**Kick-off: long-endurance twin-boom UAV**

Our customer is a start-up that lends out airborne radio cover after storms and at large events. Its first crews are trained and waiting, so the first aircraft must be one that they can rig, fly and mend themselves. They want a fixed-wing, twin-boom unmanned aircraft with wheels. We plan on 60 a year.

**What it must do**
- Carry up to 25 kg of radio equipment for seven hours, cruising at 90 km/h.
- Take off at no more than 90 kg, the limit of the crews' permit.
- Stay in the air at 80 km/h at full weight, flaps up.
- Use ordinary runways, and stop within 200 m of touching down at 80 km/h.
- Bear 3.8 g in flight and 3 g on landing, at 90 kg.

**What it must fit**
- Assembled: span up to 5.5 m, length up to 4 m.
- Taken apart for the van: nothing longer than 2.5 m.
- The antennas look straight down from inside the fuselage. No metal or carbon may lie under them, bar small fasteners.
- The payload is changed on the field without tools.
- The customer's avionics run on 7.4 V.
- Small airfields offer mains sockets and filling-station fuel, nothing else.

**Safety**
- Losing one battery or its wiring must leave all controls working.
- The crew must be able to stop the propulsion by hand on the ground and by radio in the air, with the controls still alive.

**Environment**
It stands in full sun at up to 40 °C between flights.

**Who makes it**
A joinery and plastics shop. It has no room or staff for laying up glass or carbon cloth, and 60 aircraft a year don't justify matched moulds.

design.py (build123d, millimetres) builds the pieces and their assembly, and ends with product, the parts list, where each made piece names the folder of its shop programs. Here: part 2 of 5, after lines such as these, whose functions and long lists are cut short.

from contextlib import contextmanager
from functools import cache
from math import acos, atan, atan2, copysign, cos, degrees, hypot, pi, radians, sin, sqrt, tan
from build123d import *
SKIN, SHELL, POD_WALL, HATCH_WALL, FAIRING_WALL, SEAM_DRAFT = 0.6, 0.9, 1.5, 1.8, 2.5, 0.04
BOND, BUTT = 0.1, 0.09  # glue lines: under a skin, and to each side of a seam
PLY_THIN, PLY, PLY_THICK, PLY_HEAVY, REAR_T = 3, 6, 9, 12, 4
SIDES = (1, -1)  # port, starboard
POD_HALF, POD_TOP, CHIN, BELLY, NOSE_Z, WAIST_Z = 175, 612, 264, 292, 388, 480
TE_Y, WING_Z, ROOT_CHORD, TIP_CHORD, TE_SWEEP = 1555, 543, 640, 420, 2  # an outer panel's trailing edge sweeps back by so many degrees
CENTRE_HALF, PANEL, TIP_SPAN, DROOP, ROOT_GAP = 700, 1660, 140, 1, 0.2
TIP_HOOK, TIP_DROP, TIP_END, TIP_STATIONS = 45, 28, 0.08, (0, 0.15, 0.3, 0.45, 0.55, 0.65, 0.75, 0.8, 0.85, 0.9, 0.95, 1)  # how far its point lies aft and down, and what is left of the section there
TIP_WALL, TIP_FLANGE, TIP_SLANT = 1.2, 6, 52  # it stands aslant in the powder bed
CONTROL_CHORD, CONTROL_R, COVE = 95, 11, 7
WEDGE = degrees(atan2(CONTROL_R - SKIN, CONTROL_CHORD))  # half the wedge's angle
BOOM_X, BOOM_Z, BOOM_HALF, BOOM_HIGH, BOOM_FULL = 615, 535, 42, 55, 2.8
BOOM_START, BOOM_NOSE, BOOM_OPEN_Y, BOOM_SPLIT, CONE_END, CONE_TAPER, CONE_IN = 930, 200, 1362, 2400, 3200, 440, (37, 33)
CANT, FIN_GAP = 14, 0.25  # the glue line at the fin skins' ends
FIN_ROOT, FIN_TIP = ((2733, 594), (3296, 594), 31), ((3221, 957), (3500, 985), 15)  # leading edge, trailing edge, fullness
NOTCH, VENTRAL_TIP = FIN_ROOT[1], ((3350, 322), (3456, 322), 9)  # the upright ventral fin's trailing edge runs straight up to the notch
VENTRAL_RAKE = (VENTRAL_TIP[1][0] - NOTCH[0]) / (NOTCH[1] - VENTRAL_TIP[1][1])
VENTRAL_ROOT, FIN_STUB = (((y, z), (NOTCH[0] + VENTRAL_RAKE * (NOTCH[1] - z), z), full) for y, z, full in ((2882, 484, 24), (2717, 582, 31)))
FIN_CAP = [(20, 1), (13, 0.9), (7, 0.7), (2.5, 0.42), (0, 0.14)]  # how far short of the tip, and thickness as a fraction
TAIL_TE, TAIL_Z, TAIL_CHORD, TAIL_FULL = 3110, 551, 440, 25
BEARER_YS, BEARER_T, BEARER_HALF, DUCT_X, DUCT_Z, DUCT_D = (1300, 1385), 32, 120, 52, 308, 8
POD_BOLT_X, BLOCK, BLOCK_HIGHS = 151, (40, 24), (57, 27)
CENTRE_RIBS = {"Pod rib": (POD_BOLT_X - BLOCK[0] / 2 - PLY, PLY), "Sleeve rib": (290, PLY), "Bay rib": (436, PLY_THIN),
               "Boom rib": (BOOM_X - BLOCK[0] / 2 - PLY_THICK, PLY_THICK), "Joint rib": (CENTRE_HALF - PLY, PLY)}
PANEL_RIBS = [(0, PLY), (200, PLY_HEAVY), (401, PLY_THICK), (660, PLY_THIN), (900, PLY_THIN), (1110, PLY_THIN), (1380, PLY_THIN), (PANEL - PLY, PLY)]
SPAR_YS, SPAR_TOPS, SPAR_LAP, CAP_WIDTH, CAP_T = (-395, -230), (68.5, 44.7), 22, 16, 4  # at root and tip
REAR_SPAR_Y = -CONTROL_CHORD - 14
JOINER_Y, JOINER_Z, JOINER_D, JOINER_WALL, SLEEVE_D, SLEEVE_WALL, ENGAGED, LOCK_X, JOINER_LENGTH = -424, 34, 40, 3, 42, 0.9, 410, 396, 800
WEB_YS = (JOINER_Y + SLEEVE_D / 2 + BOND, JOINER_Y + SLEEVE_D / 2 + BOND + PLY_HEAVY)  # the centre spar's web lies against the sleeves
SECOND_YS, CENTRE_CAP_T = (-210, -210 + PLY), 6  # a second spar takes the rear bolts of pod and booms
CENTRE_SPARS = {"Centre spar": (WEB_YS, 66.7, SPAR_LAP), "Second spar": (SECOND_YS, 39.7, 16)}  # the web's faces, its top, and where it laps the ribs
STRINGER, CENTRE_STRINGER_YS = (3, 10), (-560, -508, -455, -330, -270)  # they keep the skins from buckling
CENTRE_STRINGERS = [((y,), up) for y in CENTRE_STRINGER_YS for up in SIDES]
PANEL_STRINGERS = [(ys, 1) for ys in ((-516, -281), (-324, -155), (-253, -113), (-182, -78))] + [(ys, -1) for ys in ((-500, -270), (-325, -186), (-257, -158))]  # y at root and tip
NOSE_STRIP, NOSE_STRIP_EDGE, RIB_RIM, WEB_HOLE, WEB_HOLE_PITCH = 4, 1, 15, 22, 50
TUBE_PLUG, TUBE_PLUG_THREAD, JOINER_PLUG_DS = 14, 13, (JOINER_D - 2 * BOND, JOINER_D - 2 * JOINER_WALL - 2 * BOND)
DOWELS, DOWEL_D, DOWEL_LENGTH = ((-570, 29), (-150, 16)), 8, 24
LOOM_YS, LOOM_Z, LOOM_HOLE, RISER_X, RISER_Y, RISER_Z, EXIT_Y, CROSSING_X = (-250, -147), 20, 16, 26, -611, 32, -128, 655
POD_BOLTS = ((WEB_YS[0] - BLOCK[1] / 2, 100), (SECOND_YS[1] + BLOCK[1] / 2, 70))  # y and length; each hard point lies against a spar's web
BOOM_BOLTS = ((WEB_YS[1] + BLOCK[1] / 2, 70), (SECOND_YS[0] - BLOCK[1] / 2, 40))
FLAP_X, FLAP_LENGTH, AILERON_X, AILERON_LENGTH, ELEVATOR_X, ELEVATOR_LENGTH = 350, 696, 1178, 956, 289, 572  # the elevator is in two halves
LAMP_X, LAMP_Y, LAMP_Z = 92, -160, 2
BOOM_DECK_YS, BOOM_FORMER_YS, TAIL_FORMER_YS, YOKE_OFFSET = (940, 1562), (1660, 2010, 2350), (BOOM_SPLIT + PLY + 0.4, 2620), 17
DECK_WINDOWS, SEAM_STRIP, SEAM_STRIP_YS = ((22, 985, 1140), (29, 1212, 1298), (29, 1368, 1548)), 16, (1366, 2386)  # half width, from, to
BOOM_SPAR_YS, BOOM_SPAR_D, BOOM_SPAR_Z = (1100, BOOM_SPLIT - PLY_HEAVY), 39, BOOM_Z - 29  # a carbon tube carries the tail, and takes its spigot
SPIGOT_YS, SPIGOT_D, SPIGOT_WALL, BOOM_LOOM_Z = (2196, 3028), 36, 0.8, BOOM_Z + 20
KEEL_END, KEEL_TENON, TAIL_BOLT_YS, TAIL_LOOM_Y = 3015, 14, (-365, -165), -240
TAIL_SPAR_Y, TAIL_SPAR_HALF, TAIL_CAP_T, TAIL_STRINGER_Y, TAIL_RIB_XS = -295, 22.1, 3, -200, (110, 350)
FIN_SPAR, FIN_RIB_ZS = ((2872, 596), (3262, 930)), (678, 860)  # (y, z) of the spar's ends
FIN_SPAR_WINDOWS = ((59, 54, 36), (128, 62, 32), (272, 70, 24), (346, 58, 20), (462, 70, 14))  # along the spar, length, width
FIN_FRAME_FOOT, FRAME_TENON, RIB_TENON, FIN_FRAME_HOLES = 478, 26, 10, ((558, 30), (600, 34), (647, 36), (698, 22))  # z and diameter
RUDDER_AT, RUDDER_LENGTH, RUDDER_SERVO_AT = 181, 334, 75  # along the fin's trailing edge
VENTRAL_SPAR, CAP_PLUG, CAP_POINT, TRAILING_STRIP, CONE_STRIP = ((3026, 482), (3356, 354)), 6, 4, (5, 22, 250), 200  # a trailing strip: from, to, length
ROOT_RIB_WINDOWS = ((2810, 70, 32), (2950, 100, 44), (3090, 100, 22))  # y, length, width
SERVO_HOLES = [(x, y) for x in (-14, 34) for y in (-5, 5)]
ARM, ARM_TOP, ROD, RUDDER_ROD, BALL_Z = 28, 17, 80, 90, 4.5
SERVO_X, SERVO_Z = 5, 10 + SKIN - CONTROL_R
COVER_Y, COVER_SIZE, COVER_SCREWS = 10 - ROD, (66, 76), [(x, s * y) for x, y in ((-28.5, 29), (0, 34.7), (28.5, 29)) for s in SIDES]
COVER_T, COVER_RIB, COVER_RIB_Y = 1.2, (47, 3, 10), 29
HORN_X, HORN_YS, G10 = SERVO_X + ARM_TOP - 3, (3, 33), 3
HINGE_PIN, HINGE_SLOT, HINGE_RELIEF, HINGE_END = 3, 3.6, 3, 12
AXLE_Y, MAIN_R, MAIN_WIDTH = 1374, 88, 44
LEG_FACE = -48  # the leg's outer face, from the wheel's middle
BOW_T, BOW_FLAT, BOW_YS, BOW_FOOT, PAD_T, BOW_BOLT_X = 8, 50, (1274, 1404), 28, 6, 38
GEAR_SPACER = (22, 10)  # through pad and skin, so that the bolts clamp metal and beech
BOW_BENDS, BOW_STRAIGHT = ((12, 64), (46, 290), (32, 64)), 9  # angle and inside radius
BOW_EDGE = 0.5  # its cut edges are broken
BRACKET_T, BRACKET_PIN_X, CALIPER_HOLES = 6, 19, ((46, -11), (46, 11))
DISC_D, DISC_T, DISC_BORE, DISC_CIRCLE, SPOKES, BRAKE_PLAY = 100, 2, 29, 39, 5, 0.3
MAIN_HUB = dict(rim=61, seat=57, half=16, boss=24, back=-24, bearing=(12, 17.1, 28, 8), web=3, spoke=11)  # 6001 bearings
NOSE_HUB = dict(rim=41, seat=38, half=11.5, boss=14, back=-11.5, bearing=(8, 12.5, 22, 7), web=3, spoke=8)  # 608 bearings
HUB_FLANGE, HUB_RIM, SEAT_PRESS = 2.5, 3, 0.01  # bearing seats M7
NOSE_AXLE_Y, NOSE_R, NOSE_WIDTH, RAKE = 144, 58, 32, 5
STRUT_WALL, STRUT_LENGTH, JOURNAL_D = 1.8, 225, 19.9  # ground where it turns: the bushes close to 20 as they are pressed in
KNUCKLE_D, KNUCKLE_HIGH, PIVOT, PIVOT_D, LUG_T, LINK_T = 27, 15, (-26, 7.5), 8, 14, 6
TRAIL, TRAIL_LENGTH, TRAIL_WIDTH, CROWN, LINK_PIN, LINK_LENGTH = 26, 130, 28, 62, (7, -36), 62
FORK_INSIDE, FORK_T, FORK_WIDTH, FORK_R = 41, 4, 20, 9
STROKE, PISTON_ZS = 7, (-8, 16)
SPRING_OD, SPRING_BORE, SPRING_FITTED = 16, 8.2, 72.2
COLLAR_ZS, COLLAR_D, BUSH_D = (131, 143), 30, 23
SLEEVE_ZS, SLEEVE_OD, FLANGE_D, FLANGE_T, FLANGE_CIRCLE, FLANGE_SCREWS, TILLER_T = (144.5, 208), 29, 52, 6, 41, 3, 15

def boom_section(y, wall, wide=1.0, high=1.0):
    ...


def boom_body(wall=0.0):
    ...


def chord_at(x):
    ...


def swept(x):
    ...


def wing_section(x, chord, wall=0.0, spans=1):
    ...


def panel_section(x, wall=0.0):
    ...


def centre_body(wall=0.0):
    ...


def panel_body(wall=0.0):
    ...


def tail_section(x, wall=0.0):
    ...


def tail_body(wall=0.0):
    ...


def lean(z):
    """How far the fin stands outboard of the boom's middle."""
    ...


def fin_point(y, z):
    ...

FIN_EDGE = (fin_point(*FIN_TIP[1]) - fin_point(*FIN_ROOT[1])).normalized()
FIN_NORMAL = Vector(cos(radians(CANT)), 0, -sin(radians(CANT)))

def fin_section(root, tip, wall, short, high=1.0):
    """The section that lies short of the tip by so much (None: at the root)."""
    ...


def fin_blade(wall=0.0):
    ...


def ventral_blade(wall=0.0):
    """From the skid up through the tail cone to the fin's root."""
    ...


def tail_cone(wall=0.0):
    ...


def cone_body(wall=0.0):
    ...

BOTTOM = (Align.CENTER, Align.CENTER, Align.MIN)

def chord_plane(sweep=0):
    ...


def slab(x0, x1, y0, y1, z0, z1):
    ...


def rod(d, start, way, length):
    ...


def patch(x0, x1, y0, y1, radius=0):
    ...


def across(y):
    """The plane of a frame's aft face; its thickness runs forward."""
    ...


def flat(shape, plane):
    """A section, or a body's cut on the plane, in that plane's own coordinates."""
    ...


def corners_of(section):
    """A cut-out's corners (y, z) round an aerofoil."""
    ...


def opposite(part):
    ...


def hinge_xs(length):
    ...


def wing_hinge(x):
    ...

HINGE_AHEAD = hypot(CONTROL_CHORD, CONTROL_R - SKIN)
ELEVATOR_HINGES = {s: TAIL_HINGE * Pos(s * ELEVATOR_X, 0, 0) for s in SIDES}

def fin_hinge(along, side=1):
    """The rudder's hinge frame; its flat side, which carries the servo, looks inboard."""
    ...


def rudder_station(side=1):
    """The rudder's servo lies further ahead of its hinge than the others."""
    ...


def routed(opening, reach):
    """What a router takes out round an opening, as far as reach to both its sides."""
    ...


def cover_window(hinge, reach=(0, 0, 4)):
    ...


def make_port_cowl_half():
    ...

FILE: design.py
def make_starboard_cowl_half():
    return opposite(make_port_cowl_half())


# ---------------------------------------------------------------- wing
WING_BOLTS = [(s * x, y) for x, bolts in ((POD_BOLT_X, POD_BOLTS), (BOOM_X, BOOM_BOLTS)) for y, _ in bolts for s in SIDES]
CENTRE_HOLES = [(x, y, 13) for x, y in WING_BOLTS] + [(s * x, y, d) for x, y, d in ((CENTRE_HALF - LOCK_X + 1.5, JOINER_Y, 11), (BOOM_X, EXIT_Y, LOOM_HOLE)) for s in SIDES]


def wing_skin(body, span, end, keep, holes=(), windows=(), sweep=0):
    with BuildPart() as piece:
        add(slab(*span, -ROOT_CHORD - 5, 100, -5, 100))
        split(bisect_by=Plane(Rot(0, 0, sweep) * across(end).location))
        split(bisect_by=chord_plane(sweep).offset(BUTT if keep == Keep.TOP else -BUTT), keep=keep)
        add(body(), mode=Mode.INTERSECT)
        add(body(SKIN), mode=Mode.SUBTRACT)
        add([rod(d, (x, y, -5), (0, 0, 1), 100) for x, y, d in holes] + [cover_window(wing_hinge(x)) for x in windows], mode=Mode.SUBTRACT)
    return piece.part


def make_centre_upper_skin():
    return wing_skin(centre_body, (-CENTRE_HALF, CENTRE_HALF), -1, Keep.TOP, CENTRE_HOLES)


def make_centre_lower_skin():
    holes = [(x, y, 6.6) for x, y in WING_BOLTS] + [(s * RISER_X, RISER_Y, LOOM_HOLE) for s in SIDES]
    return wing_skin(centre_body, (-CENTRE_HALF, CENTRE_HALF), -1, Keep.BOTTOM, holes)


@cache
def panel_nose():
    """The middle of the outer panel's nose strip, with X along it and Y aft."""
    inner, outer = (nose_of(panel_section(x, SKIN + BOND)) for x in (0, PANEL))
    return Plane((inner + outer) / 2, outer - inner, (outer - inner).cross(Vector(0, 1, 0)))


def from_nose(skin, nose):
    """A tapered skin is set out from its leading edge."""
    with BuildPart() as piece:
        add(nose.location.inverse() * skin)
    return piece.part


@cache
def make_port_upper_skin():
    return from_nose(wing_skin(panel_body, (0, PANEL - BOND), -CONTROL_CHORD - COVE + 2, Keep.TOP, sweep=TE_SWEEP), panel_nose())


@cache
def make_port_lower_skin():
    return from_nose(wing_skin(panel_body, (0, PANEL - BOND), -CONTROL_CHORD - COVE, Keep.BOTTOM, windows=(FLAP_X, AILERON_X), sweep=TE_SWEEP), panel_nose())


def make_starboard_upper_skin():
    return opposite(make_port_upper_skin())


def make_starboard_lower_skin():
    return opposite(make_port_lower_skin())


def tip_section(t, wall=0.0):
    """At that fraction of the tip's span."""
    chord = chord_at(PANEL + t * TIP_SPAN) * (1 - (1 - TIP_END) * t ** 2.3) - 5 * wall * t
    return Pos(0, swept(PANEL + t * TIP_SPAN) + TIP_HOOK * t ** 2, -TIP_DROP * t ** 3) * wing_section(t * TIP_SPAN, chord, wall, 4)


@cache
def wing_tip():
    with BuildPart(mode=Mode.PRIVATE) as room:
        add(Solid.make_loft([tip_section(t, TIP_WALL) for t in TIP_STATIONS[:-2]]))
        split(bisect_by=Plane.YZ.offset(TIP_WALL))
        add(rod(10, (LAMP_X - 6, LAMP_Y, LAMP_Z), (1, 0, 0), 30), mode=Mode.SUBTRACT)  # seat of the navigation light
    with BuildPart() as piece:
        add(Solid.make_loft([tip_section(t) for t in TIP_STATIONS]))
        add(Solid.extrude(Face(tip_section(0, TIP_FLANGE)), (2 * TIP_WALL, 0, 0)), mode=Mode.SUBTRACT)
        add(room.part, mode=Mode.SUBTRACT)
        add(rod(5.9, (LAMP_X - 7, LAMP_Y, LAMP_Z), (1, 0, 0), 40), mode=Mode.SUBTRACT)
    return piece.part


def make_port_wing_tip():
    with BuildPart() as piece:
        add(wing_tip().rotate(Axis.X, TIP_SLANT))
    return piece.part


def make_starboard_wing_tip():
    return opposite(make_port_wing_tip())


def along_panel(pair, x):
    return pair[0] + (pair[1] - pair[0]) * x / PANEL


@cache
def stringer_plane(ys, up, body):
    """Where a stringer starts inside the upper (1) or lower skin: X runs along it, and Z into the wing. A swept one has two ys."""
    root = Plane(skin_at(body(SKIN), 0, ys[0], up))
    run = skin_at(body(SKIN), PANEL, ys[1], up).position - root.origin if len(ys) > 1 else Vector(1, 0, 0)
    inward = -root.z_dir if up > 0 else Vector(0, 0, 1)
    return Plane(root.origin, run, run.cross(inward).cross(run)).offset(BOND)


def stringer_notch(plane, x=0, thick=0):
    run = plane.x_dir / plane.x_dir.X
    at, half = plane.origin + run * x, (STRINGER[0] + thick * hypot(run.Y, run.Z)) / 2 + BOND
    return Pos(at.Y, at.Z) * Rot(0, 0, -degrees(atan2(plane.z_dir.Y, plane.z_dir.Z))) * patch(-half, half, -5, STRINGER[1] + thick / 2 * abs(plane.z_dir.X))


def nose_of(section):
    return Vector(section.vertices().sort_by(Axis.Y)[0])


def nose_strip(section, length, nose=None):
    """A spruce moulding behind a leading edge's seam: both skins lap on it. Its edges are blunt."""
    nose = nose_of(section) if nose is None else nose
    inside = Pos(-nose.Y, -nose.Z) * flat(section, Plane.YZ)
    lap = inside.intersect(patch(-1, NOSE_STRIP - NOSE_STRIP_EDGE, -30, 30)).face().bounding_box()
    with BuildPart() as piece:
        with BuildSketch(Plane.YZ):
            add(inside)
            add(patch(-1, NOSE_STRIP, lap.min.Y, lap.max.Y), mode=Mode.INTERSECT)
        extrude(amount=length / 2, both=True)
    return piece.part


def make_centre_nose_strip():
    return nose_strip(wing_section(0, ROOT_CHORD, SKIN + BOND), 2 * CENTRE_HALF)


def make_panel_nose_strip():
    """It has the tip's section; toward the root the adhesive fills the wider gap."""
    return nose_strip(wing_section(0, TIP_CHORD, SKIN + BOND), PANEL)


def make_tail_nose_strip():
    return nose_strip(tail_section(0, SKIN + BOND), 2 * TAIL_HALF)


def make_strip(length, wide, high):
    with BuildPart() as piece:
        Box(length, wide, high, align=BOTTOM)
    return piece.part


def make_centre_stringer():
    return make_strip(2 * CENTRE_HALF, *STRINGER)


def make_panel_stringer():
    return make_strip(PANEL - 2, *STRINGER)


def make_tail_stringer():
    return make_strip(2 * TAIL_HALF, *STRINGER)


def rib_window(section, front, back):
    with BuildSketch(mode=Mode.PRIVATE) as window:
        add(Pos(0, -RIB_RIM) * flat(section, Plane.YZ))
        add(patch(front, back, SKIN + RIB_RIM, 100), mode=Mode.INTERSECT)
        fillet(window.vertices(), 5)
    return window.face()


def wing_rib(x, thick, tapered, joiner_z=None, dowel_play=None, solid=False):
    """Slotted from above for the spars' webs, and notched for caps and stringers. A rib between two hard points is solid there; the heavy one takes the web's doubler too."""
    middle = x + thick / 2 if tapered else 0
    chord, aft = (chord_at(x + thick) - swept(thick), swept(x) - BOND / 2) if tapered else (ROOT_CHORD, 0)
    section, spar, top = Pos(0, aft) * wing_section(0, chord, SKIN + BOND), along_panel(SPAR_YS, middle), along_panel(SPAR_TOPS, middle)
    if tapered:
        web, cap = (wide / 2 + BOND + thick / 2 * tan(SPAR_SWEEP) for wide in (PLY, CAP_WIDTH + 2 * BOND))
        slots = [patch(spar - web, spar + web + PLY * (thick == PLY_HEAVY), SPAR_LAP, 100), patch(spar - cap, spar + cap, -5, SKIN + CAP_T + BOND), patch(spar - cap, spar + cap, top - 0.2, 100)]
    else:
        slots = [patch(ys[0] - BOND, ys[1] + BOND, *zs) for ys, _, lap in CENTRE_SPARS.values() for zs in ((-5, SKIN + CENTRE_CAP_T + BOND), (lap, 100))]
    slots += [stringer_notch(stringer_plane(*line, panel_body if tapered else centre_body), middle, thick * tapered) for line in (PANEL_STRINGERS if tapered else CENTRE_STRINGERS)]
    windows = [] if dowel_play else [(aft + 70 - chord, 120 - chord if solid else (JOINER_Y - SLEEVE_D / 2 if joiner_z else spar) - RIB_RIM - 8)]
    windows += [] if solid else [(spar + RIB_RIM + 8, along_panel(LOOM_YS, middle) - RIB_RIM - 5)]
    with BuildPart() as piece:
        with BuildSketch():
            add(flat(section, Plane.YZ))
            add(patch(nose_of(section).Y + NOSE_STRIP + BOND, aft + REAR_SPAR_Y - REAR_T, -5, 100), mode=Mode.INTERSECT)
            add(slots, mode=Mode.SUBTRACT)
            with Locations((along_panel(LOOM_YS, x * tapered), LOOM_Z)):
                Circle((LOOM_HOLE + BOND) / 2 if dowel_play or not tapered else 5, mode=Mode.SUBTRACT)
            if joiner_z:
                with Locations((JOINER_Y, joiner_z)):
                    Circle((JOINER_D if tapered else SLEEVE_D) / 2 + BOND, mode=Mode.SUBTRACT)
                if not tapered:
                    add(patch(JOINER_Y, WEB_YS[0], joiner_z - 10, joiner_z + 10), mode=Mode.SUBTRACT)
            if dowel_play:
                with Locations(*DOWELS):
                    Circle((DOWEL_D + dowel_play) / 2, mode=Mode.SUBTRACT)
            for ys in windows * (chord > 450):
                add(rib_window(section, *ys), mode=Mode.SUBTRACT)
        extrude(amount=thick)
    return piece.part


def sleeved_rib(name, **words):
    x, thick = CENTRE_RIBS[name]
    return wing_rib(x, thick, False, JOINER_Z + (CENTRE_HALF + ROOT_GAP - x - thick / 2) * tan(radians(DROOP)), **words)


def panel_rib(k):
    x, thick = PANEL_RIBS[k]
    return wing_rib(x, thick, True, JOINER_Z if x < ENGAGED else None, None if k else BOND)


def make_middle_rib():
    return wing_rib(0, PLY_THIN, False)


def make_pod_rib():
    return wing_rib(*CENTRE_RIBS["Pod rib"], False, solid=True)


def make_sleeve_rib():
    return sleeved_rib("Sleeve rib")


def make_bay_rib():
    return sleeved_rib("Bay rib")


def make_boom_rib():
    return sleeved_rib("Boom rib", solid=True)


def make_joint_rib():
    return sleeved_rib("Joint rib", dowel_play=0.3)


def make_panel_rib_a():
    return panel_rib(0)


def make_panel_rib_b():
    return panel_rib(1)


def make_panel_rib_c():
    return panel_rib(2)


def make_panel_rib_d():
    return panel_rib(3)


def make_panel_rib_e():
    return panel_rib(4)


def make_panel_rib_f():
    return panel_rib(5)


def make_panel_rib_g():
    return panel_rib(6)


def make_panel_rib_h():
    return panel_rib(7)


SPAR_SWEEP = atan2(SPAR_YS[1] - SPAR_YS[0], PANEL)


def centre_web(name, loom_at, loom_slot):
    (front, back), top, lap = CENTRE_SPARS[name]
    with BuildPart() as piece:
        with BuildSketch():
            add(patch(0, CENTRE_HALF, SKIN + CENTRE_CAP_T, top))
            add([patch(x - BOND, x + thick + BOND, 0, lap) for x, thick in [(0, PLY_THIN / 2), *CENTRE_RIBS.values()]], mode=Mode.SUBTRACT)
            with Locations(loom_at):
                SlotOverall(*loom_slot, mode=Mode.SUBTRACT)
            mirror(about=Plane.YZ)
        extrude(amount=(back - front) / 2, both=True)
    return piece.part


def make_centre_spar():
    return centre_web("Centre spar", (RISER_X, RISER_Z), (20, 14))


def make_second_spar():
    return centre_web("Second spar", (CROSSING_X, LOOM_Z), (16, 10))


def make_panel_spar():
    length = PANEL / cos(SPAR_SWEEP)
    with BuildPart() as piece:
        with BuildSketch():
            Polygon((0, SKIN + CAP_T), (length, SKIN + CAP_T), (length, SPAR_TOPS[1]), (0, SPAR_TOPS[0]), align=None)
            add(patch(1, length - 1, 0, 100), mode=Mode.INTERSECT)
            add([patch(x / cos(SPAR_SWEEP) - 0.4, (x + t) / cos(SPAR_SWEEP) + 0.4, 0, SPAR_LAP) for x, t in PANEL_RIBS], mode=Mode.SUBTRACT)
            for (inner, _), (outer, _) in zip(PANEL_RIBS[3:], PANEL_RIBS[4:]):
                middle = (inner + outer) / 2
                with Locations((middle / cos(SPAR_SWEEP), (SKIN + CAP_T + along_panel(SPAR_TOPS, middle)) / 2)), GridLocations(WEB_HOLE_PITCH, 0, (outer - inner) // WEB_HOLE_PITCH, 1):
                    Circle(WEB_HOLE / 2, mode=Mode.SUBTRACT)
        extrude(amount=PLY / 2, both=True)
    return piece.part


def make_web_doubler():
    """Lies behind the panel spar's web from the first rib to the third, and straddles the second."""
    run = lambda x: x / cos(SPAR_SWEEP)
    (_, start), (x, t), (end, _) = PANEL_RIBS[:3]
    low, (inner, outer) = SKIN + CAP_T, (along_panel(SPAR_TOPS, at) - BOND for at in (start, end))
    with BuildPart() as piece:
        with BuildSketch():
            Polygon((run(start) + 0.4, low), (run(end) - 0.4, low), (run(end) - 0.4, outer), (run(start) + 0.4, inner), align=None)
            add(patch(run(x) - 0.4, run(x + t) + 0.4, 0, SPAR_LAP), mode=Mode.SUBTRACT)
        extrude(amount=PLY / 2, both=True)
    return piece.part


REAR_SPAR_TOP = SKIN - REAR_SPAR_Y * tan(radians(2 * WEDGE)) - BOND
TANG = 7  # height of a hinge bracket's tang


def rear_spar(start, end, slots=()):
    with BuildPart() as piece:
        with BuildSketch():
            add(patch(start, end, SKIN, REAR_SPAR_TOP))
            for x in slots:
                with Locations((x, CONTROL_R)):
                    Rectangle(G10 + BOND, TANG + BOND, mode=Mode.SUBTRACT)
        extrude(amount=REAR_T / 2, both=True)
    return piece.part


def make_centre_rear_spar():
    return rear_spar(-CENTRE_HALF, CENTRE_HALF)


def make_panel_rear_spar():
    slots = [middle + x for middle, length in ((FLAP_X, FLAP_LENGTH), (AILERON_X, AILERON_LENGTH)) for x in hinge_xs(length)]
    return rear_spar(swept(REAR_SPAR_Y), swept(REAR_SPAR_Y) + PANEL, slots)


def hard_point(high):
    with BuildPart() as piece:
        Box(*BLOCK, high, align=BOTTOM)
        Hole(6.6 / 2)
    return piece.part


def make_front_hard_point():
    return hard_point(BLOCK_HIGHS[0])


def make_rear_hard_point():
    return hard_point(BLOCK_HIGHS[1])


def tube(d, wall, start, end, holes=()):
    """A tube along Z, with holes (diameter, z, side) through its wall along X."""
    with BuildPart() as piece:
        with BuildSketch(Plane.XY.offset(start)):
            Circle(d / 2)
            Circle(d / 2 - wall, mode=Mode.SUBTRACT)
        extrude(amount=end - start)
        for size, z, side in holes:
            add(rod(size, (0, 0, z), (side, 0, 0), d), mode=Mode.SUBTRACT)
    return piece.part


def tube_plug(bore, screw, core, sides):
    """Bonded into a thin tube, it gives a locking screw its thread."""
    radius = (bore - 3 * BOND) / 2
    with BuildPart() as piece:
        Cylinder(radius, TUBE_PLUG)
        chamfer(piece.edges().filter_by(GeomType.CIRCLE), 0.5)
        add(rod(core, (-bore, 0, 0), (1, 0, 0), 2 * bore), mode=Mode.SUBTRACT)
        add([rod(screw, (s * radius, 0, 0), (-s, 0, 0), TUBE_PLUG_THREAD) for s in sides], mode=Mode.SUBTRACT)
    return piece.part


def make_joiner_plug():
    """Bonded into the joiner's end: its head leads into the sleeve, and takes the locking screw."""
    head, stub, half = (size / 2 for size in (*JOINER_PLUG_DS, TUBE_PLUG))
    with BuildPart() as piece:
        add(turned([(0, -half), (head - 1, -half), (head, 1 - half), (head, half), (stub, half), (stub, 3 * half - 1), (stub - 1, 3 * half), (0, 3 * half)]))
        add([rod(4.2, (-head, 0, 0), (1, 0, 0), 2 * head), rod(5, (head, 0, 0), (-1, 0, 0), TUBE_PLUG_THREAD)], mode=Mode.SUBTRACT)
    return piece.part


def make_joiner_sleeve():
    return tube(SLEEVE_D, SLEEVE_WALL, 1.5, ENGAGED + 2, [(5.5, LOCK_X, 1)])


# ---------------------------------------------------------------- booms and tail
SPIGOT_SCREW_Y, HEAD_SEAT_X, HEAD_ROOM = BOOM_SPLIT - PLY_HEAVY / 2, 36, 8  # the heads pass the shell and bear on flats of the joint former


@cache
def make_left_boom_shell():
    with BuildPart() as piece:
        with BuildSketch(Plane.YZ.offset(BUTT)):  # the slot takes the wing's trailing edge
            add(patch(BOOM_START - 5, BOOM_SPLIT, 400, 700))
            add(Pos(TE_Y, WING_Z) * flat(wing_section(0, ROOT_CHORD, -0.6), Plane.YZ).intersect(patch(-700, -3, -9, 99)).face(), mode=Mode.SUBTRACT)
            add(patch(800, BOOM_OPEN_Y, WING_Z - 0.6, 800), mode=Mode.SUBTRACT)
            with Locations((TE_Y - 3, WING_Z + 1.5)):
                SlotOverall(12, 4.2, mode=Mode.SUBTRACT)
        extrude(amount=60)
        add(boom_body(), mode=Mode.INTERSECT)
        add(boom_body(SHELL), mode=Mode.SUBTRACT)
        add(rod(HEAD_ROOM, (0, SPIGOT_SCREW_Y, BOOM_SPAR_Z), (1, 0, 0), 60), mode=Mode.SUBTRACT)
    return piece.part


def make_right_boom_shell():
    return opposite(make_left_boom_shell())


def make_boom_deck():
    with BuildPart() as piece:
        with BuildSketch():
            add(flat(boom_body(SHELL + BOND), Plane.XY.offset(WING_Z)))
            add(patch(-60, 60, *BOOM_DECK_YS), mode=Mode.INTERSECT)
            with Locations(*[(0, TE_Y + y) for y, _ in BOOM_BOLTS]):
                Circle(7.6 / 2, mode=Mode.SUBTRACT)
            add([patch(-half, half, *ys, 12) for half, *ys in DECK_WINDOWS], mode=Mode.SUBTRACT)
        extrude(amount=PLY_THICK)
    return piece.part


STRIP_RISE = BOOM_HIGH - SHELL - SKIN - 0.5  # of a seam strip's inner face from the boom's middle
SPIGOT_TOP = BOOM_SPAR_Z + SPIGOT_D / 2


def make_seam_strip():
    """Lies inside the boom's upper or lower seam: both shells lap on it."""
    with BuildPart() as piece:
        with BuildSketch():
            add(patch(-SEAM_STRIP / 2, SEAM_STRIP / 2, *SEAM_STRIP_YS))
        extrude(amount=SKIN)
    return piece.part


def make_cone_seam_strip():
    return make_strip(SEAM_STRIP, CONE_STRIP, SKIN)


def keel_mortise():
    return patch(-PLY / 2 - BOND, PLY / 2 + BOND, BOOM_SPAR_Z, SPIGOT_TOP + KEEL_TENON + BOND)


def boom_former(thick, bore, screws=False, cuts=()):
    with BuildPart() as piece:
        with BuildSketch():
            add(flat(boom_section(0, SHELL + BOND), across(0)))
            for cut in cuts:
                add(cut, mode=Mode.SUBTRACT)
            with Locations((0, BOOM_SPAR_Z)):
                Circle(bore / 2, mode=Mode.SUBTRACT)
            with Locations((0, BOOM_LOOM_Z)):
                Circle((LOOM_HOLE + BOND) / 2, mode=Mode.SUBTRACT)
        extrude(amount=thick)
        if screws:
            add(rod(4.5, (-60, BOOM_SPAR_Z, thick / 2), (1, 0, 0), 120), mode=Mode.SUBTRACT)
    return piece.part


def make_boom_former():
    flats = [patch(-60, 60, *sorted((BOOM_Z + s * STRIP_RISE, BOOM_Z + s * 60))) for s in SIDES]
    return boom_former(PLY, BOOM_SPAR_D + 2 * BOND, cuts=[*flats, patch(-28, 28, BOOM_Z - 2, BOOM_Z + 38, 16)])


def make_boom_yoke():
    return boom_former(PLY_HEAVY, BOOM_SPAR_D + 2 * BOND, cuts=[patch(-60, 60, WING_Z - PLY_THICK, 700)])


def make_tail_former():
    windows = [patch(*sorted((s * 14, s * 32)), BOOM_Z - 8, BOOM_Z + 28, 8) for s in SIDES]
    return boom_former(PLY, SPIGOT_D + 2 * BOND, cuts=[keel_mortise(), *windows])


def make_joint_former():
    seats = [Pos(s * (HEAD_SEAT_X + 5), BOOM_SPAR_Z) * Rectangle(10, HEAD_ROOM + 1) for s in SIDES]
    return boom_former(PLY_HEAVY, SPIGOT_D + 0.5, True, seats)


def make_boom_spigot():
    return tube(SPIGOT_D, SPIGOT_WALL, *(y - SPIGOT_SCREW_Y for y in SPIGOT_YS), [(4.5, 0, s) for s in SIDES])


def make_spigot_plug():
    return tube_plug(SPIGOT_D - 2 * SPIGOT_WALL, 4, 3.3, SIDES)


def cone_half(side):
    """The outboard (1) or inboard (-1) half of the port tail cone, in one with the ventral fin."""
    with BuildPart() as piece:
        add(slab(*sorted((side * BUTT, side * 100)), BOOM_SPLIT + 0.4, 3520, 300, 700))
        add(cone_body(), mode=Mode.INTERSECT)
        add(cone_body(SHELL), mode=Mode.SUBTRACT)
        if side > 0:
            add([rod(10, (0, TAIL_TE + y, TAIL_Z), (1, 0, 0), 60) for y in TAIL_BOLT_YS], mode=Mode.SUBTRACT)
        else:
            with BuildSketch(Plane((0, TAIL_TE, TAIL_Z), (0, 1, 0), (1, 0, 0))):  # socket for the tailplane
                Polygon(*corners_of(tail_section(0, -1)), align=None)
                add(patch(-TAIL_CHORD - 5, TAIL_END + 4, -50, 50), mode=Mode.INTERSECT)
            extrude(amount=-60, mode=Mode.SUBTRACT)
    return piece.part


@cache
def make_port_outer_cone_half():
    return cone_half(1)


@cache
def make_port_inner_cone_half():
    return cone_half(-1)


def make_starboard_outer_cone_half():
    return opposite(make_port_outer_cone_half())


def make_starboard_inner_cone_half():
    return opposite(make_port_inner_cone_half())


def fin_shell(side):
    """Laps on the root ribs, the nose strip, the rudder post and the tip's plug."""
    half, face = RUDDER_LENGTH / 2 + 1.5, fin_hinge(RUDDER_AT) * Rot(-WEDGE * (1 + side), 0, 0) * Pos(0, 0, side * (CONTROL_R - SKIN / 2))
    square = Plane(face).z_dir * 4
    with BuildPart() as piece:
        add(Pos(fin_point(*NOTCH)) * Rot(0, CANT, 0) * slab(*sorted((side * BUTT, side * 100)), -700, 300, -50, 500))
        split(bisect_by=trailing_edge(FIN_ROOT, FIN_TIP).offset(-1), keep=Keep.BOTTOM)
        add(fin_blade(), mode=Mode.INTERSECT)
        add(fin_blade(SKIN), mode=Mode.SUBTRACT)
        add(routed(face * patch(-half, half, -COVE, 200, 4.5), square), mode=Mode.SUBTRACT)
        if side < 0:
            add(cover_window(rudder_station(), square), mode=Mode.SUBTRACT)
    return from_nose(piece.part, blade_nose(FIN_ROOT, FIN_TIP, SKIN)[0])


@cache
def make_port_outer_fin_shell():
    return fin_shell(1)


@cache
def make_port_inner_fin_shell():
    return fin_shell(-1)


def make_starboard_outer_fin_shell():
    return opposite(make_port_outer_fin_shell())


def make_starboard_inner_fin_shell():
    return opposite(make_port_inner_fin_shell())


def fin_cap(root, tip, skin):
    leading_edge = Plane(nose_of(fin_section(root, tip, 0, *FIN_CAP[0])), z_dir=fin_point(*tip[0]) - fin_point(*root[0]))
    with BuildPart() as piece:
        add(Solid.make_loft([fin_section(root, tip, 0, *row) for row in FIN_CAP]))
        add(Solid.make_loft([fin_section(root, tip, skin + 2 * BOND, FIN_CAP[0][0] + run) for run in (-1, CAP_PLUG)], ruled=True).split(trailing_edge(root, tip).offset(-2 * TRAILING_STRIP[0]), Keep.BOTTOM))
        split(bisect_by=leading_edge.offset(CAP_POINT))
    return piece.part


def trailing_edge(root, tip):
    """X runs along it toward the tip, and Z aft."""
    run = fin_point(*tip[1]) - fin_point(*root[1])
    return Plane(fin_point(*root[1]), run, run.cross(Vector(0, 1, 0)).cross(run))


def blade_nose(root, tip, skin):
    """The middle of a fin's nose strip, with X toward the tip and Y aft, and the strip's length."""
    start, end = (nose_of(fin_section(root, tip, skin + BOND, short)) for short in (abs(tip[1][1] - root[1][1]) - 9, FIN_CAP[0][0] + CAP_PLUG + 2))
    return Plane((start + end) / 2, end - start, (end - start).cross(Vector(0, 1, 0))), round((end - start).length)


def blade_nose_strip(blade, root, tip, skin):
    """It has the tip's section; toward the root the adhesive fills the wider gap."""
    plane, length = blade_nose(root, tip, skin)
    section = flat(blade(skin + BOND), Plane(plane.origin + plane.x_dir * length / 2, plane.y_dir, plane.x_dir))
    return nose_strip(Plane.YZ * section.outer_wire(), length, Vector())


def make_fin_nose_strip():
    return blade_nose_strip(fin_blade, FIN_ROOT, FIN_TIP, SKIN)


def make_ventral_nose_strip():
    return blade_nose_strip(ventral_blade, VENTRAL_ROOT, VENTRAL_TIP, SHELL)


def make_ventral_trailing_strip():
    """A wedge inside the trailing edge: both halves lap on it."""
    *runs, length = TRAILING_STRIP
    slope = tan(radians(WEDGE)) * hypot(FIN_EDGE.X, FIN_EDGE.Z) / FIN_NORMAL.X * hypot(1, VENTRAL_RAKE)
    with BuildPart() as piece:
        with BuildSketch(Plane.YZ):
            Polygon(*[(s * (run * slope - BOND), -run) for s in SIDES for run in runs[::-s]], align=None)
        extrude(amount=length / 2, both=True)
    return piece.part


VENTRAL_SPAR_WAY = fin_point(*VENTRAL_SPAR[1]) - fin_point(*VENTRAL_SPAR[0])

VENTRAL_SPAR_PLANE = Plane(fin_point(*VENTRAL_SPAR[0]), (1, 0, 0), Vector(1, 0, 0).cross(VENTRAL_SPAR_WAY))


def make_ventral_spar():
    """Leads a blow on the skid up to the fin's frame."""
    with BuildPart() as piece:
        with BuildSketch():
            add(patch(-50, 50, 0, VENTRAL_SPAR_WAY.length))
            for s in SIDES:
                add(flat(ventral_blade(SHELL + BOND), VENTRAL_SPAR_PLANE.offset(s * PLY_THIN / 2)), mode=Mode.INTERSECT)
            with Locations((0, 95)), GridLocations(0, 85, 1, 2):
                SlotOverall(70, 18, rotation=90, mode=Mode.SUBTRACT)
        extrude(amount=PLY_THIN / 2, both=True)
    return piece.part


def root_rib(front, back):
    """Lies half in the tail cone and half in the fin, ahead of the fin's frame or behind it: all four skins lap on it."""
    with BuildPart() as piece:
        with BuildSketch():
            add(patch(-50, 50, front, back))
            add(flat(fin_blade(SKIN + BOND), Plane.XY.offset(NOTCH[1] + PLY / 2)), mode=Mode.INTERSECT)
            add(flat(ventral_blade(SHELL + BOND), Plane.XY.offset(NOTCH[1])), mode=Mode.INTERSECT)
            for y, *size in ROOT_RIB_WINDOWS:
                with Locations((0, y)):
                    SlotOverall(*size, rotation=90, mode=Mode.SUBTRACT)
        extrude(amount=PLY / 2, both=True)
    return piece.part


def make_front_root_rib():
    return root_rib(FIN_ROOT[0][0] + 8, KEEL_END)


def make_rear_root_rib():
    return root_rib(KEEL_END + PLY_THICK, NOTCH[0] - 30)


@cache
def make_port_fin_tip():
    with BuildPart() as piece:
        add(fin_cap(FIN_ROOT, FIN_TIP, SKIN))
        add(Solid.make_loft([fin_section(FIN_ROOT, FIN_TIP, 2.4, *row) for row in ((FIN_CAP[0][0] + CAP_PLUG + 1, 1), FIN_CAP[2])], ruled=True), mode=Mode.SUBTRACT)
        add(rod(HINGE_PIN + 0.6, fin_hinge(RUDDER_AT).position, FIN_EDGE, RUDDER_LENGTH), mode=Mode.SUBTRACT)  # the hinge pin goes in this way
    return piece.part


@cache
def make_port_tail_skid():
    """Solid, to be worn down."""
    return fin_cap(VENTRAL_ROOT, VENTRAL_TIP, SHELL)


def make_starboard_fin_tip():
    return opposite(make_port_fin_tip())


def make_starboard_tail_skid():
    return opposite(make_port_tail_skid())


def make_tail_keel():
    """Carries the tailplane. It stands on the spigot, with a tenon in the former ahead and one in the fin's frame."""
    start = TAIL_FORMER_YS[1]
    with BuildPart() as piece:
        with BuildSketch():
            add(flat(tail_cone(SHELL + BOND), Plane.YZ.offset(PLY / 2)))
            add(patch(start, KEEL_END, SPIGOT_TOP, 700), mode=Mode.INTERSECT)
            add(patch(start - PLY, KEEL_END + PLY_THICK, SPIGOT_TOP, SPIGOT_TOP + KEEL_TENON))
            add([patch(*ys, SPIGOT_TOP + KEEL_TENON + 6, BOOM_LOOM_Z + 11, 8) for ys in ((2500, 2690), (KEEL_END - 35, 3100))], mode=Mode.SUBTRACT)
            with Locations(*[(TAIL_TE + y, TAIL_Z) for y in TAIL_BOLT_YS]):
                Circle(4.5 / 2, mode=Mode.SUBTRACT)
            with Locations((TAIL_TE + sum(TAIL_BOLT_YS) / 2, BOOM_LOOM_Z)):
                SlotOverall(150, 36, mode=Mode.SUBTRACT)
        extrude(amount=PLY / 2, both=True)
    return piece.part


FIN_SPAR_WAY = fin_point(*FIN_SPAR[1]) - fin_point(*FIN_SPAR[0])
FIN_SPAR_PLANE = Plane(fin_point(*FIN_SPAR[0]), FIN_NORMAL, FIN_NORMAL.cross(FIN_SPAR_WAY))
FIN_UP = FIN_NORMAL.cross(Vector(0, 1, 0))
SPAR_RISE = radians(FIN_SPAR_WAY.get_angle(Vector(0, 1, 0)))  # in the fin's plane


def mortise(along, wide, thick, through, angle):
    """The slot for a tenon that crosses a plate at a slant; it lies so far along the plate's Y."""
    half = (thick / sin(angle) + through / tan(angle)) / 2 + BOND
    return patch(-wide / 2 - BOND, wide / 2 + BOND, along - half, along + half)


def make_fin_spar():
    (y0, z0), (y1, z1) = FIN_SPAR
    length = FIN_SPAR_WAY.length
    with BuildPart() as piece:
        with BuildSketch():
            add(flat(fin_blade(SKIN + BOND), FIN_SPAR_PLANE.offset(PLY / 2)))
            add(patch(-100, 100, 18, length - 6), mode=Mode.INTERSECT)
            for along, *size in FIN_SPAR_WINDOWS:
                with Locations((0, along)):
                    SlotOverall(*size, rotation=90, mode=Mode.SUBTRACT)
            add(mortise(length * (KEEL_END + PLY_THICK / 2 - y0) / (y1 - y0), FRAME_TENON, PLY_THICK, PLY, pi / 2 - SPAR_RISE), mode=Mode.SUBTRACT)
            add(mortise(length * (FIN_RIB_ZS[1] - z0) / (z1 - z0), RIB_TENON, PLY_THIN, PLY, SPAR_RISE), mode=Mode.SUBTRACT)
        extrude(amount=PLY / 2, both=True)
    return piece.part


def make_fin_frame():
    """The fin's root: bonded round the spigot, it rises through the kink and is tenoned into the fin's spar."""
    (y0, z0), (y1, z1) = FIN_SPAR
    canted = lambda z: Pos(lean(z), z) * Rot(0, 0, -CANT)
    shoulder = canted(z0 + (z1 - z0) * (KEEL_END - y0) / (y1 - y0)) * Pos(0, -PLY / 2 / cos(SPAR_RISE))
    with BuildSketch(mode=Mode.PRIVATE) as in_fin:
        add(patch(-200, 200, NOTCH[1], 1000))
        add(flat(fin_blade(SKIN + 1.5 * BOND), across(KEEL_END)), mode=Mode.INTERSECT)
        add(flat(fin_blade(SKIN + BOND), across(KEEL_END + PLY_THICK)), mode=Mode.INTERSECT)
    with BuildPart() as piece:
        with BuildSketch():
            add(flat(ventral_blade(SHELL + 2 * BOND), across(KEEL_END)))
            add(flat(ventral_blade(SHELL + BOND), across(KEEL_END + PLY_THICK)), mode=Mode.INTERSECT)
            add(patch(-200, 200, NOTCH[1], 700), mode=Mode.SUBTRACT)
            add(in_fin.sketch)
            add(flat(tail_cone(SHELL + BOND), across(KEEL_END + PLY_THICK)))
            add([shoulder * patch(-200, 200, 0, 300), patch(-200, 200, 200, FIN_FRAME_FOOT), keel_mortise()], mode=Mode.SUBTRACT)
            add(shoulder * patch(-FRAME_TENON / 2, FRAME_TENON / 2, -5, 18))
            add(canted(FIN_RIB_ZS[0]) * patch(-RIB_TENON / 2 - BOND, RIB_TENON / 2 + BOND, -PLY_THIN / 2 - BOND, 20), mode=Mode.SUBTRACT)
            for z, d in ((BOOM_SPAR_Z, SPIGOT_D + 2 * BOND), *FIN_FRAME_HOLES):
                with Locations((lean(z), z)):
                    Circle(d / 2, mode=Mode.SUBTRACT)
        extrude(amount=PLY_THICK / 2, both=True)
    return piece.part


def fin_rib_plane(z):
    return Plane(fin_point(0, z), FIN_NORMAL, FIN_UP)


POST = Pos(0, -14 - REAR_T / 2, -CONTROL_R) * Plane.XZ.location  # a rear spar, seen from its hinge
POST_RISE = radians(FIN_EDGE.get_angle(Vector(0, 1, 0)))


def post_crossing(z):
    """Where the fin's rib at that height meets the middle of the rudder post."""
    return Plane(fin_hinge(RUDDER_AT) * POST).intersect(Axis(fin_point(0, z), (0, 1, 0)))


def fin_rib(z, front, tenon):
    """Runs from the fin's frame or spar to its rudder post, with a tenon at each end."""
    plane, post = fin_rib_plane(z), Plane(fin_hinge(RUDDER_AT) * POST)
    back, lap = post_crossing(z).Y, (REAR_T / sin(POST_RISE) + PLY_THIN / tan(POST_RISE)) / 2 + BOND
    cheek, face = (plane.to_local_coords(plane.origin + v) for v in (post.y_dir, post.z_dir))
    with BuildPart() as piece:
        with BuildSketch():
            add(flat(fin_blade(SKIN + 2 * BOND), plane))
            add(patch(-60, 60, front, back), mode=Mode.INTERSECT)
            add(Pos(0, back - lap) * Rot(0, 0, -degrees(atan(face.X / face.Y))) * patch(-60, 60, 0, 20), mode=Mode.SUBTRACT)
            add(Pos(0, back) * Rot(0, 0, degrees(atan(cheek.Y / cheek.X))) * patch(-RIB_TENON / 2, RIB_TENON / 2, -10, REAR_T / 2))
            add(patch(-RIB_TENON / 2, RIB_TENON / 2, front - tenon, front + 5))
            with Locations((0, (front + back) / 2)):
                SlotOverall((back - front) / 2, LOOM_HOLE, rotation=90, mode=Mode.SUBTRACT)
        extrude(amount=PLY_THIN / 2, both=True)
    return piece.part


def make_lower_fin_rib():
    return fin_rib(FIN_RIB_ZS[0], KEEL_END + PLY_THICK, PLY_THICK)


def make_upper_fin_rib():
    z, half = FIN_RIB_ZS[1], (PLY / sin(SPAR_RISE) + PLY_THIN / tan(SPAR_RISE)) / 2
    return fin_rib(z, FIN_SPAR_PLANE.intersect(Axis(fin_point(0, z), (0, 1, 0))).Y + half, 2 * half)


TAIL_END = -HINGE_AHEAD - COVE + 1
TAIL_HALF = BOOM_X - PLY / 2


def make_rudder_post():
    ribs = [Plane(fin_hinge(RUDDER_AT) * POST).to_local_coords(post_crossing(z)) for z in FIN_RIB_ZS]
    with BuildPart() as piece:
        add(rear_spar(-RUDDER_LENGTH / 2, RUDDER_LENGTH / 2, hinge_xs(RUDDER_LENGTH)))
        with BuildSketch():
            add([Pos(at.X, at.Y) * Rot(0, 0, 90) * mortise(0, RIB_TENON, PLY_THIN + 0.5, REAR_T, POST_RISE) for at in ribs])
        extrude(amount=REAR_T, both=True, mode=Mode.SUBTRACT)
    return piece.part


def tail_skin(side):
    with BuildPart() as piece:
        add(slab(BOND - TAIL_HALF, TAIL_HALF - BOND, -TAIL_CHORD - 5, TAIL_END, *sorted((BUTT * side, 50 * side))))
        add(tail_body(), mode=Mode.INTERSECT)
        add(tail_body(SKIN), mode=Mode.SUBTRACT)
        if side < 0:
            add([cover_window(hinge, Plane(hinge).z_dir * 4) for hinge in ELEVATOR_HINGES.values()], mode=Mode.SUBTRACT)
    return piece.part


def make_tail_upper_skin():
    return tail_skin(1)


def make_tail_lower_skin():
    return tail_skin(-1)


def tail_rib(thick, bolts=()):
    with BuildPart() as piece:
        with BuildSketch():
            add(flat(tail_section(0, SKIN + BOND), Plane.YZ))
            add(Pos(-HINGE_AHEAD, 0) * Rot(0, 0, WEDGE) * patch(-14 - REAR_T, 120, -50, 50), mode=Mode.SUBTRACT)
            add([patch(TAIL_SPAR_Y - PLY / 2 - BOND, TAIL_SPAR_Y + PLY / 2 + BOND, *zs) for zs in ((0, 50), (-50, BOND - TAIL_SPAR_HALF))], mode=Mode.SUBTRACT)
            add(patch(-TAIL_CHORD, nose_of(tail_section(0, SKIN + BOND)).Y + NOSE_STRIP + BOND, -50, 50), mode=Mode.SUBTRACT)
            add(stringer_notch(stringer_plane((TAIL_STRINGER_Y,), 1, tail_body)), mode=Mode.SUBTRACT)
            with Locations((TAIL_LOOM_Y - 6, 0)):
                SlotOverall(62, 24, mode=Mode.SUBTRACT)
            for y in bolts:
                with Locations((y, 0)):
                    Circle(5.6 / 2, mode=Mode.SUBTRACT)
        extrude(amount=thick)
    return piece.part


def make_tail_rib():
    return tail_rib(PLY_THIN)


def make_tail_end_rib():
    return tail_rib(PLY, TAIL_BOLT_YS)


TAIL_RIBS = [(x, PLY_THIN) for x in TAIL_RIB_XS] + [(TAIL_HALF - PLY, PLY)]


def make_tail_spar():
    with BuildPart() as piece:
        with BuildSketch():
            Rectangle(2 * TAIL_HALF, 2 * TAIL_SPAR_HALF)
            for x, thick in TAIL_RIBS:
                with Locations(*[(s * (x + thick / 2), -25) for s in SIDES]):
                    Rectangle(thick + 0.2, 50, mode=Mode.SUBTRACT)
            with GridLocations(237, 0, 5, 1), GridLocations(98, 0, 2, 1):
                SlotOverall(82, 26, mode=Mode.SUBTRACT)
        extrude(amount=PLY / 2, both=True)
    return piece.part


def make_tail_rear_spar():
    return rear_spar(-TAIL_HALF, TAIL_HALF, [s * ELEVATOR_X + x for s in SIDES for x in hinge_xs(ELEVATOR_LENGTH)])


# ---------------------------------------------------------------- control surfaces
def control_outline(radius, upper, lower):
    """The round nose with its two flats, of these lengths from the hinge."""
    c, s = cos(radians(2 * WEDGE)), sin(radians(2 * WEDGE))
    top = Vector(radius * s, radius * c)
    return [top + Vector(c, -s) * upper, top, Vector(-radius, 0), Vector(0, -radius), Vector(lower, -radius)]


def control_skin(length, servo=0):
    """One sheet bent hot round the nose; servo is where its cover lies along the hinge. Its two edges are cemented together"""
    outer, inner = (control_outline(r, CONTROL_CHORD - 1, CONTROL_CHORD) for r in (CONTROL_R, CONTROL_R - SKIN))
    reach = 2 * CONTROL_R
    with BuildPart() as piece:
        with BuildSketch(Plane.YZ.offset(-length / 2)):
            with BuildLine():
                ThreePointArc(*outer[1:4])
                Polyline(outer[3], outer[4], inner[4], inner[3])
                ThreePointArc(*inner[1:4])
                Polyline(inner[1], inner[0], outer[0], outer[1])
            make_face()
        extrude(amount=length)
        add([slab(x - HINGE_SLOT / 2, x + HINGE_SLOT / 2, -reach, HINGE_RELIEF, -reach, reach) for x in hinge_xs(length)], mode=Mode.SUBTRACT)
        add(slab(servo + HORN_X - BOND, servo + HORN_X + G10 + BOND, HORN_YS[0] - BOND, HORN_YS[1] + BOND, -reach, -5), mode=Mode.SUBTRACT)
    return piece.part


def make_flap():
    return control_skin(FLAP_LENGTH)


def make_aileron():
    return control_skin(AILERON_LENGTH)


def make_elevator():
    return control_skin(ELEVATOR_LENGTH)


def make_port_rudder():
    return control_skin(RUDDER_LENGTH, RUDDER_AT - RUDDER_SERVO_AT)


def make_starboard_rudder():
    return control_skin(RUDDER_LENGTH, RUDDER_SERVO_AT - RUDDER_AT)


def make_control_rib():
    """Bears on the skin's two flats, and stands clear of its bend."""
    tail_top, top, _, low, tail_low = control_outline(CONTROL_R - SKIN - BOND, CONTROL_CHORD - 10, CONTROL_CHORD - 10)
    nose = control_outline(CONTROL_R - SKIN - 0.6, 0, 0)[1:4]
    with BuildPart() as piece:
        with BuildSketch():
            with BuildLine():
                ThreePointArc(*nose)
                Polyline(nose[2], low + (tail_low - low) / 20, tail_low, tail_top, top + (tail_top - top) / 20, nose[0])
            make_face()
            Circle((HINGE_PIN + BOND) / 2, mode=Mode.SUBTRACT)
        extrude(amount=PLY_THIN)
    return piece.part


def make_horn():
    front, back = HORN_YS
    eye = SERVO_Z - ARM
    with BuildPart() as piece:
        with BuildSketch() as plate:
            Polygon((front, 2), (front, -CONTROL_R - 1), (-8, eye - 5), (5, eye - 5), (back, -CONTROL_R - 1), (back, 2), align=None)
            fillet(plate.vertices().group_by(Axis.Y)[0], 4.5)
            with Locations((0, eye)):
                Circle(3.2 / 2, mode=Mode.SUBTRACT)
        extrude(amount=G10)
    return piece.part


def make_hinge_bracket():
    with BuildPart() as piece:
        with BuildSketch() as plate:
            Circle(5)
            add([patch(-14 - REAR_T, 0, -TANG / 2, TANG / 2), patch(-14, -11.6, -7, 7)])
            chamfer(plate.vertices().group_by(Axis.X)[0], 1)
            Circle((HINGE_PIN + 0.2) / 2, mode=Mode.SUBTRACT)
        extrude(amount=G10 / 2, both=True)
    return piece.part


def make_servo_cover():
    """Lies in the skin's window and carries the servo on two posts; each has a screw beside it, and a rib to two more."""
    with BuildPart() as piece:
        with BuildSketch(Plane.XY.offset(SKIN - COVER_T)):
            RectangleRounded(*COVER_SIZE, 4.6)
            with Locations(*COVER_SCREWS):
                Circle(2.5 / 2, mode=Mode.SUBTRACT)
            with Locations((HORN_X + G10 / 2, -10)):
                SlotOverall(34, 5, rotation=90, mode=Mode.SUBTRACT)
        extrude(amount=COVER_T)
        with Locations(*[(SERVO_X - 4.5, s * 25.2, SKIN) for s in SIDES]):
            Box(9, 9.6, 19, align=BOTTOM)
        with Locations(*[(0, s * COVER_RIB_Y, SKIN) for s in SIDES]):
            Box(*COVER_RIB, align=BOTTOM)
        add([rod(2.3, (SERVO_X, x - 10, SKIN + 10 + y), (-1, 0, 0), 9) for x, y in SERVO_HOLES], mode=Mode.SUBTRACT)
    return piece.part


def make_servo_frame():
    with BuildPart() as piece:
        with BuildSketch():
            RectangleRounded(COVER_SIZE[0] + 14, COVER_SIZE[1] + 14, 16)
            RectangleRounded(48, 62, 1, mode=Mode.SUBTRACT)
            with Locations(*COVER_SCREWS):
                Circle(1.6 / 2, mode=Mode.SUBTRACT)
        extrude(amount=PLY)
    return piece.part


def servo_cutout(place):
    """The window and pilot holes for a servo that stands in a plate."""
    return [place * patch(-10.3, 30.3, -10.3, 10.3)] + [place * Pos(x, y) * Face(Wire.make_circle(2.2 / 2)) for x, y in SERVO_HOLES]


# ---------------------------------------------------------------- main gear
def bow_path():
    """Stations (x, z, angle, run) on the bow's mid-plane, one list for each bend and each straight between two."""
    x, z, angle, run, parts = BOW_FLAT, -BOW_T / 2, 0, 0, []
    for turn, radius in BOW_BENDS:
        r = radius + BOW_T / 2
        steps = [radians(turn) * k / 6 for k in range(7)]
        parts.append([(x + r * (sin(angle + a) - sin(angle)), z + r * (cos(angle + a) - cos(angle)), angle + a, run + r * a) for a in steps])
        x, z, angle, run = start = parts[-1][-1]
        x, z, run = x + BOW_STRAIGHT * cos(angle), z - BOW_STRAIGHT * sin(angle), run + BOW_STRAIGHT
        parts.append([start, (x, z, angle, run)])
    return parts[:-1]


BOW_TOP = BELLY - PAD_T
LEG_X, LEG_Z, _, LEG_RUN = bow_path()[-1][-1]
WHEEL_X = LEG_X + BOW_T / 2 - LEG_FACE
BOW_HOLES = [(s * BOW_BOLT_X, y - AXLE_Y) for s in SIDES for y in BEARER_YS]


def bow_section(x, z, angle, run):
    front, back = (y - AXLE_Y + (foot - y + AXLE_Y) * run / LEG_RUN for y, foot in zip(BOW_YS, (-BOW_FOOT, BOW_FOOT)))
    upper = [(front, BOW_T / 2 - BOW_EDGE), (front + BOW_EDGE, BOW_T / 2), (back - BOW_EDGE, BOW_T / 2), (back, BOW_T / 2 - BOW_EDGE)]
    return Wire.make_polygon([(x + s * h * sin(angle), y, z + s * h * cos(angle)) for s in SIDES for y, h in upper[::s]])


def make_gear_bow():
    axle = MAIN_R - BOW_TOP
    with BuildPart(mode=Mode.PRIVATE) as foot:
        with BuildSketch(Plane.YZ.offset(LEG_X)):
            add(patch(-BOW_FOOT, BOW_FOOT, axle, 0))
            with Locations((0, axle)):
                Circle(BOW_FOOT)
        extrude(amount=BOW_T / 2, both=True)
        chamfer(foot.faces().filter_by(Axis.X).edges(), BOW_EDGE)
        split(bisect_by=Plane.XY.offset(LEG_Z), keep=Keep.BOTTOM)
        add([rod(d, (LEG_X - BOW_T, y, axle), (1, 0, 0), 2 * BOW_T) for y, d in ((0, 10.2), (BRACKET_PIN_X, 5.5))], mode=Mode.SUBTRACT)
    with BuildPart() as piece:
        add(Solid.extrude(Face(bow_section(0, -BOW_T / 2, 0, 0)), (BOW_FLAT, 0, 0)))
        for stations in bow_path():
            add(Solid.make_loft([bow_section(*station) for station in stations]))
        add(foot.part)
        mirror(about=Plane.YZ)
        with Locations(*BOW_HOLES):
            Hole(9 / 2)
    return piece.part


def make_gear_pad():
    with BuildPart() as piece:
        with BuildSketch():
            add(patch(-BOW_FLAT - 6, BOW_FLAT + 6, BOW_YS[0] - AXLE_Y - 2, BOW_YS[1] - AXLE_Y + 2, 4))
            with Locations(*BOW_HOLES):
                Circle(GEAR_SPACER[0] / 2, mode=Mode.SUBTRACT)
        extrude(amount=PAD_T)
    return piece.part


def make_gear_spacer():
    return make_ring(8.5, *GEAR_SPACER)


def hub_window(hub):
    """The opening between two spokes, about the X axis."""
    half = pi / SPOKES
    apex = hub["spoke"] / 2 / sin(half)
    with BuildSketch(mode=Mode.PRIVATE) as window:
        Circle(hub["seat"] - HUB_RIM - 2)
        Circle(hub["boss"] + 2, mode=Mode.SUBTRACT)
        Polygon((apex, 0), (apex + 100, -100 * tan(half)), (apex + 100, 100 * tan(half)), align=None, mode=Mode.INTERSECT)
        fillet(window.vertices(), 3.5)
    return window.face()


def wheel_hub(hub):
    rim, seat, half, boss, back, web = (hub[key] for key in ("rim", "seat", "half", "boss", "back", "web"))
    _, _, outside, wide = hub["bearing"]
    lip, inside, r = half - HUB_FLANGE, seat - HUB_RIM, (outside - SEAT_PRESS) / 2
    tread = [(inside, web), (inside, half), (rim, half), (rim, lip), (seat, lip)]
    bore = [(r + 0.5, back), (r, back + 0.5), (r, back + wide), (r - 2, back + wide), (r - 2, half - wide), (r, half - wide), (r, half - 0.5), (r + 0.5, half)]
    window = hub_window(hub)
    with BuildPart() as piece:
        with BuildSketch(Plane.XZ):
            Polygon(*bore, (boss, half), (boss, web), *tread, *[(x, -z) for x, z in tread[::-1]], (boss, -web), (boss, back), align=None)
        revolve()
        with BuildSketch():
            with PolarLocations(0, SPOKES):
                add(window)
        extrude(amount=half, both=True, mode=Mode.SUBTRACT)
    return piece.part


def make_main_hub():
    with BuildPart() as piece:
        add(wheel_hub(MAIN_HUB))
        with Locations((0, 0, MAIN_HUB["back"])), PolarLocations(DISC_CIRCLE / 2, SPOKES):
            Cylinder(4 / 2, 10, align=BOTTOM, mode=Mode.SUBTRACT)
            Cylinder(3.3 / 2, 12.5, align=BOTTOM, mode=Mode.SUBTRACT)
    return piece.part


def make_nose_hub():
    return wheel_hub(NOSE_HUB)


def turned(profile):
    with BuildPart() as piece:
        with BuildSketch(Plane.XZ):
            Polygon(*profile, align=None)
        revolve()
    return piece.part


# Both ends are M10; the 12 mm journal takes two 6001 bearings
AXLE_SHOULDER, AXLE_END = LEG_FACE + BRACKET_T, LEG_FACE - BOW_T - 16
AXLE_TIP, AXLE_THREADS, AXLE_RELIEF, AXLE_WASHER, AXLE_FLATS = 32, (14, 14), 2.5, 2, 21  # the reliefs lie under the washers
AXLE_OUTBOARD = [(4, AXLE_TIP), (5, AXLE_TIP - 1), (5, 15.5), (5.5, 15.5), (6, 15), (6, MAIN_HUB["back"]), (8.5, MAIN_HUB["back"]), (8.5, -30), (12, -36), (12, AXLE_SHOULDER)]
AXLE_INBOARD = [(4, AXLE_END), (5, AXLE_END + 1), (5, AXLE_SHOULDER), (12, AXLE_SHOULDER)]


def spanner_flats(size, low, top):
    return [slab(*sorted((s * size / 2, s * size)), -size, size, low, top) for s in SIDES]


def make_stub_axle():
    ends = AXLE_OUTBOARD[0][1], AXLE_INBOARD[0][1]
    reliefs = [tube(12, 2, z, z + AXLE_RELIEF) for z in (ends[0] - AXLE_THREADS[0] - AXLE_RELIEF, ends[1] + AXLE_THREADS[1])]
    with BuildPart() as piece:
        add(turned([(0, ends[0]), *AXLE_OUTBOARD, *AXLE_INBOARD[-2::-1], (0, ends[1])]))
        add(reliefs + spanner_flats(AXLE_FLATS, AXLE_SHOULDER, MAIN_HUB["back"]), mode=Mode.SUBTRACT)
    return piece.part


def make_main_spacer():
    return tube(16, 1.9, 0, MAIN_HUB["half"] - MAIN_HUB["back"] - 2 * MAIN_HUB["bearing"][3])


def make_nose_spacer():
    return tube(12, 1.9, 0, FORK_INSIDE / 2 - NOSE_HUB["half"])


def make_brake_disc():
    with BuildPart() as piece:
        with BuildSketch():
            Circle(DISC_D / 2)
            Circle(DISC_BORE / 2, mode=Mode.SUBTRACT)
            with PolarLocations(DISC_CIRCLE / 2, SPOKES):
                Circle(4.5 / 2, mode=Mode.SUBTRACT)
            with PolarLocations(30, 2 * SPOKES, 90 / SPOKES):
                Circle(5, mode=Mode.SUBTRACT)
            with PolarLocations(43, 4 * SPOKES):
                Circle(2, mode=Mode.SUBTRACT)
        extrude(amount=DISC_T)
    return piece.part


def make_caliper_bracket():
    with BuildPart() as piece:
        with BuildSketch():
            add(patch(-14, 56, -19.5, 19.5, 7))
            Circle(10.2 / 2, mode=Mode.SUBTRACT)
            with Locations((BRACKET_PIN_X, 0)):
                Circle(5 / 2, mode=Mode.SUBTRACT)
            with Locations(*CALIPER_HOLES):
                Circle(4.5 / 2, mode=Mode.SUBTRACT)
        extrude(amount=BRACKET_T)
    return piece.part


# ---------------------------------------------------------------- nose leg
TRAILING = Pos(0, *PIVOT) * Rot(TRAIL, 0, 0)
STRUT = Pos(Vector(0, NOSE_AXLE_Y, NOSE_R) - (Rot(-RAKE, 0, 0) * TRAILING * Pos(0, 0, -TRAIL_LENGTH)).position) * Rot(-RAKE, 0, 0)
LINK_FOOT = (TRAILING * Pos(0, *LINK_PIN)).position
WRIST_Z = LINK_FOOT.Z + sqrt(LINK_LENGTH ** 2 - LINK_FOOT.Y ** 2)
PLUG_ZS = (WRIST_Z + PISTON_ZS[1] + SPRING_FITTED, WRIST_Z + PISTON_ZS[1] + SPRING_FITTED + 20)
COLLAR_PIN_Z, TILLER_PIN_Z = sum(COLLAR_ZS) / 2, STRUT_LENGTH - TILLER_T / 2
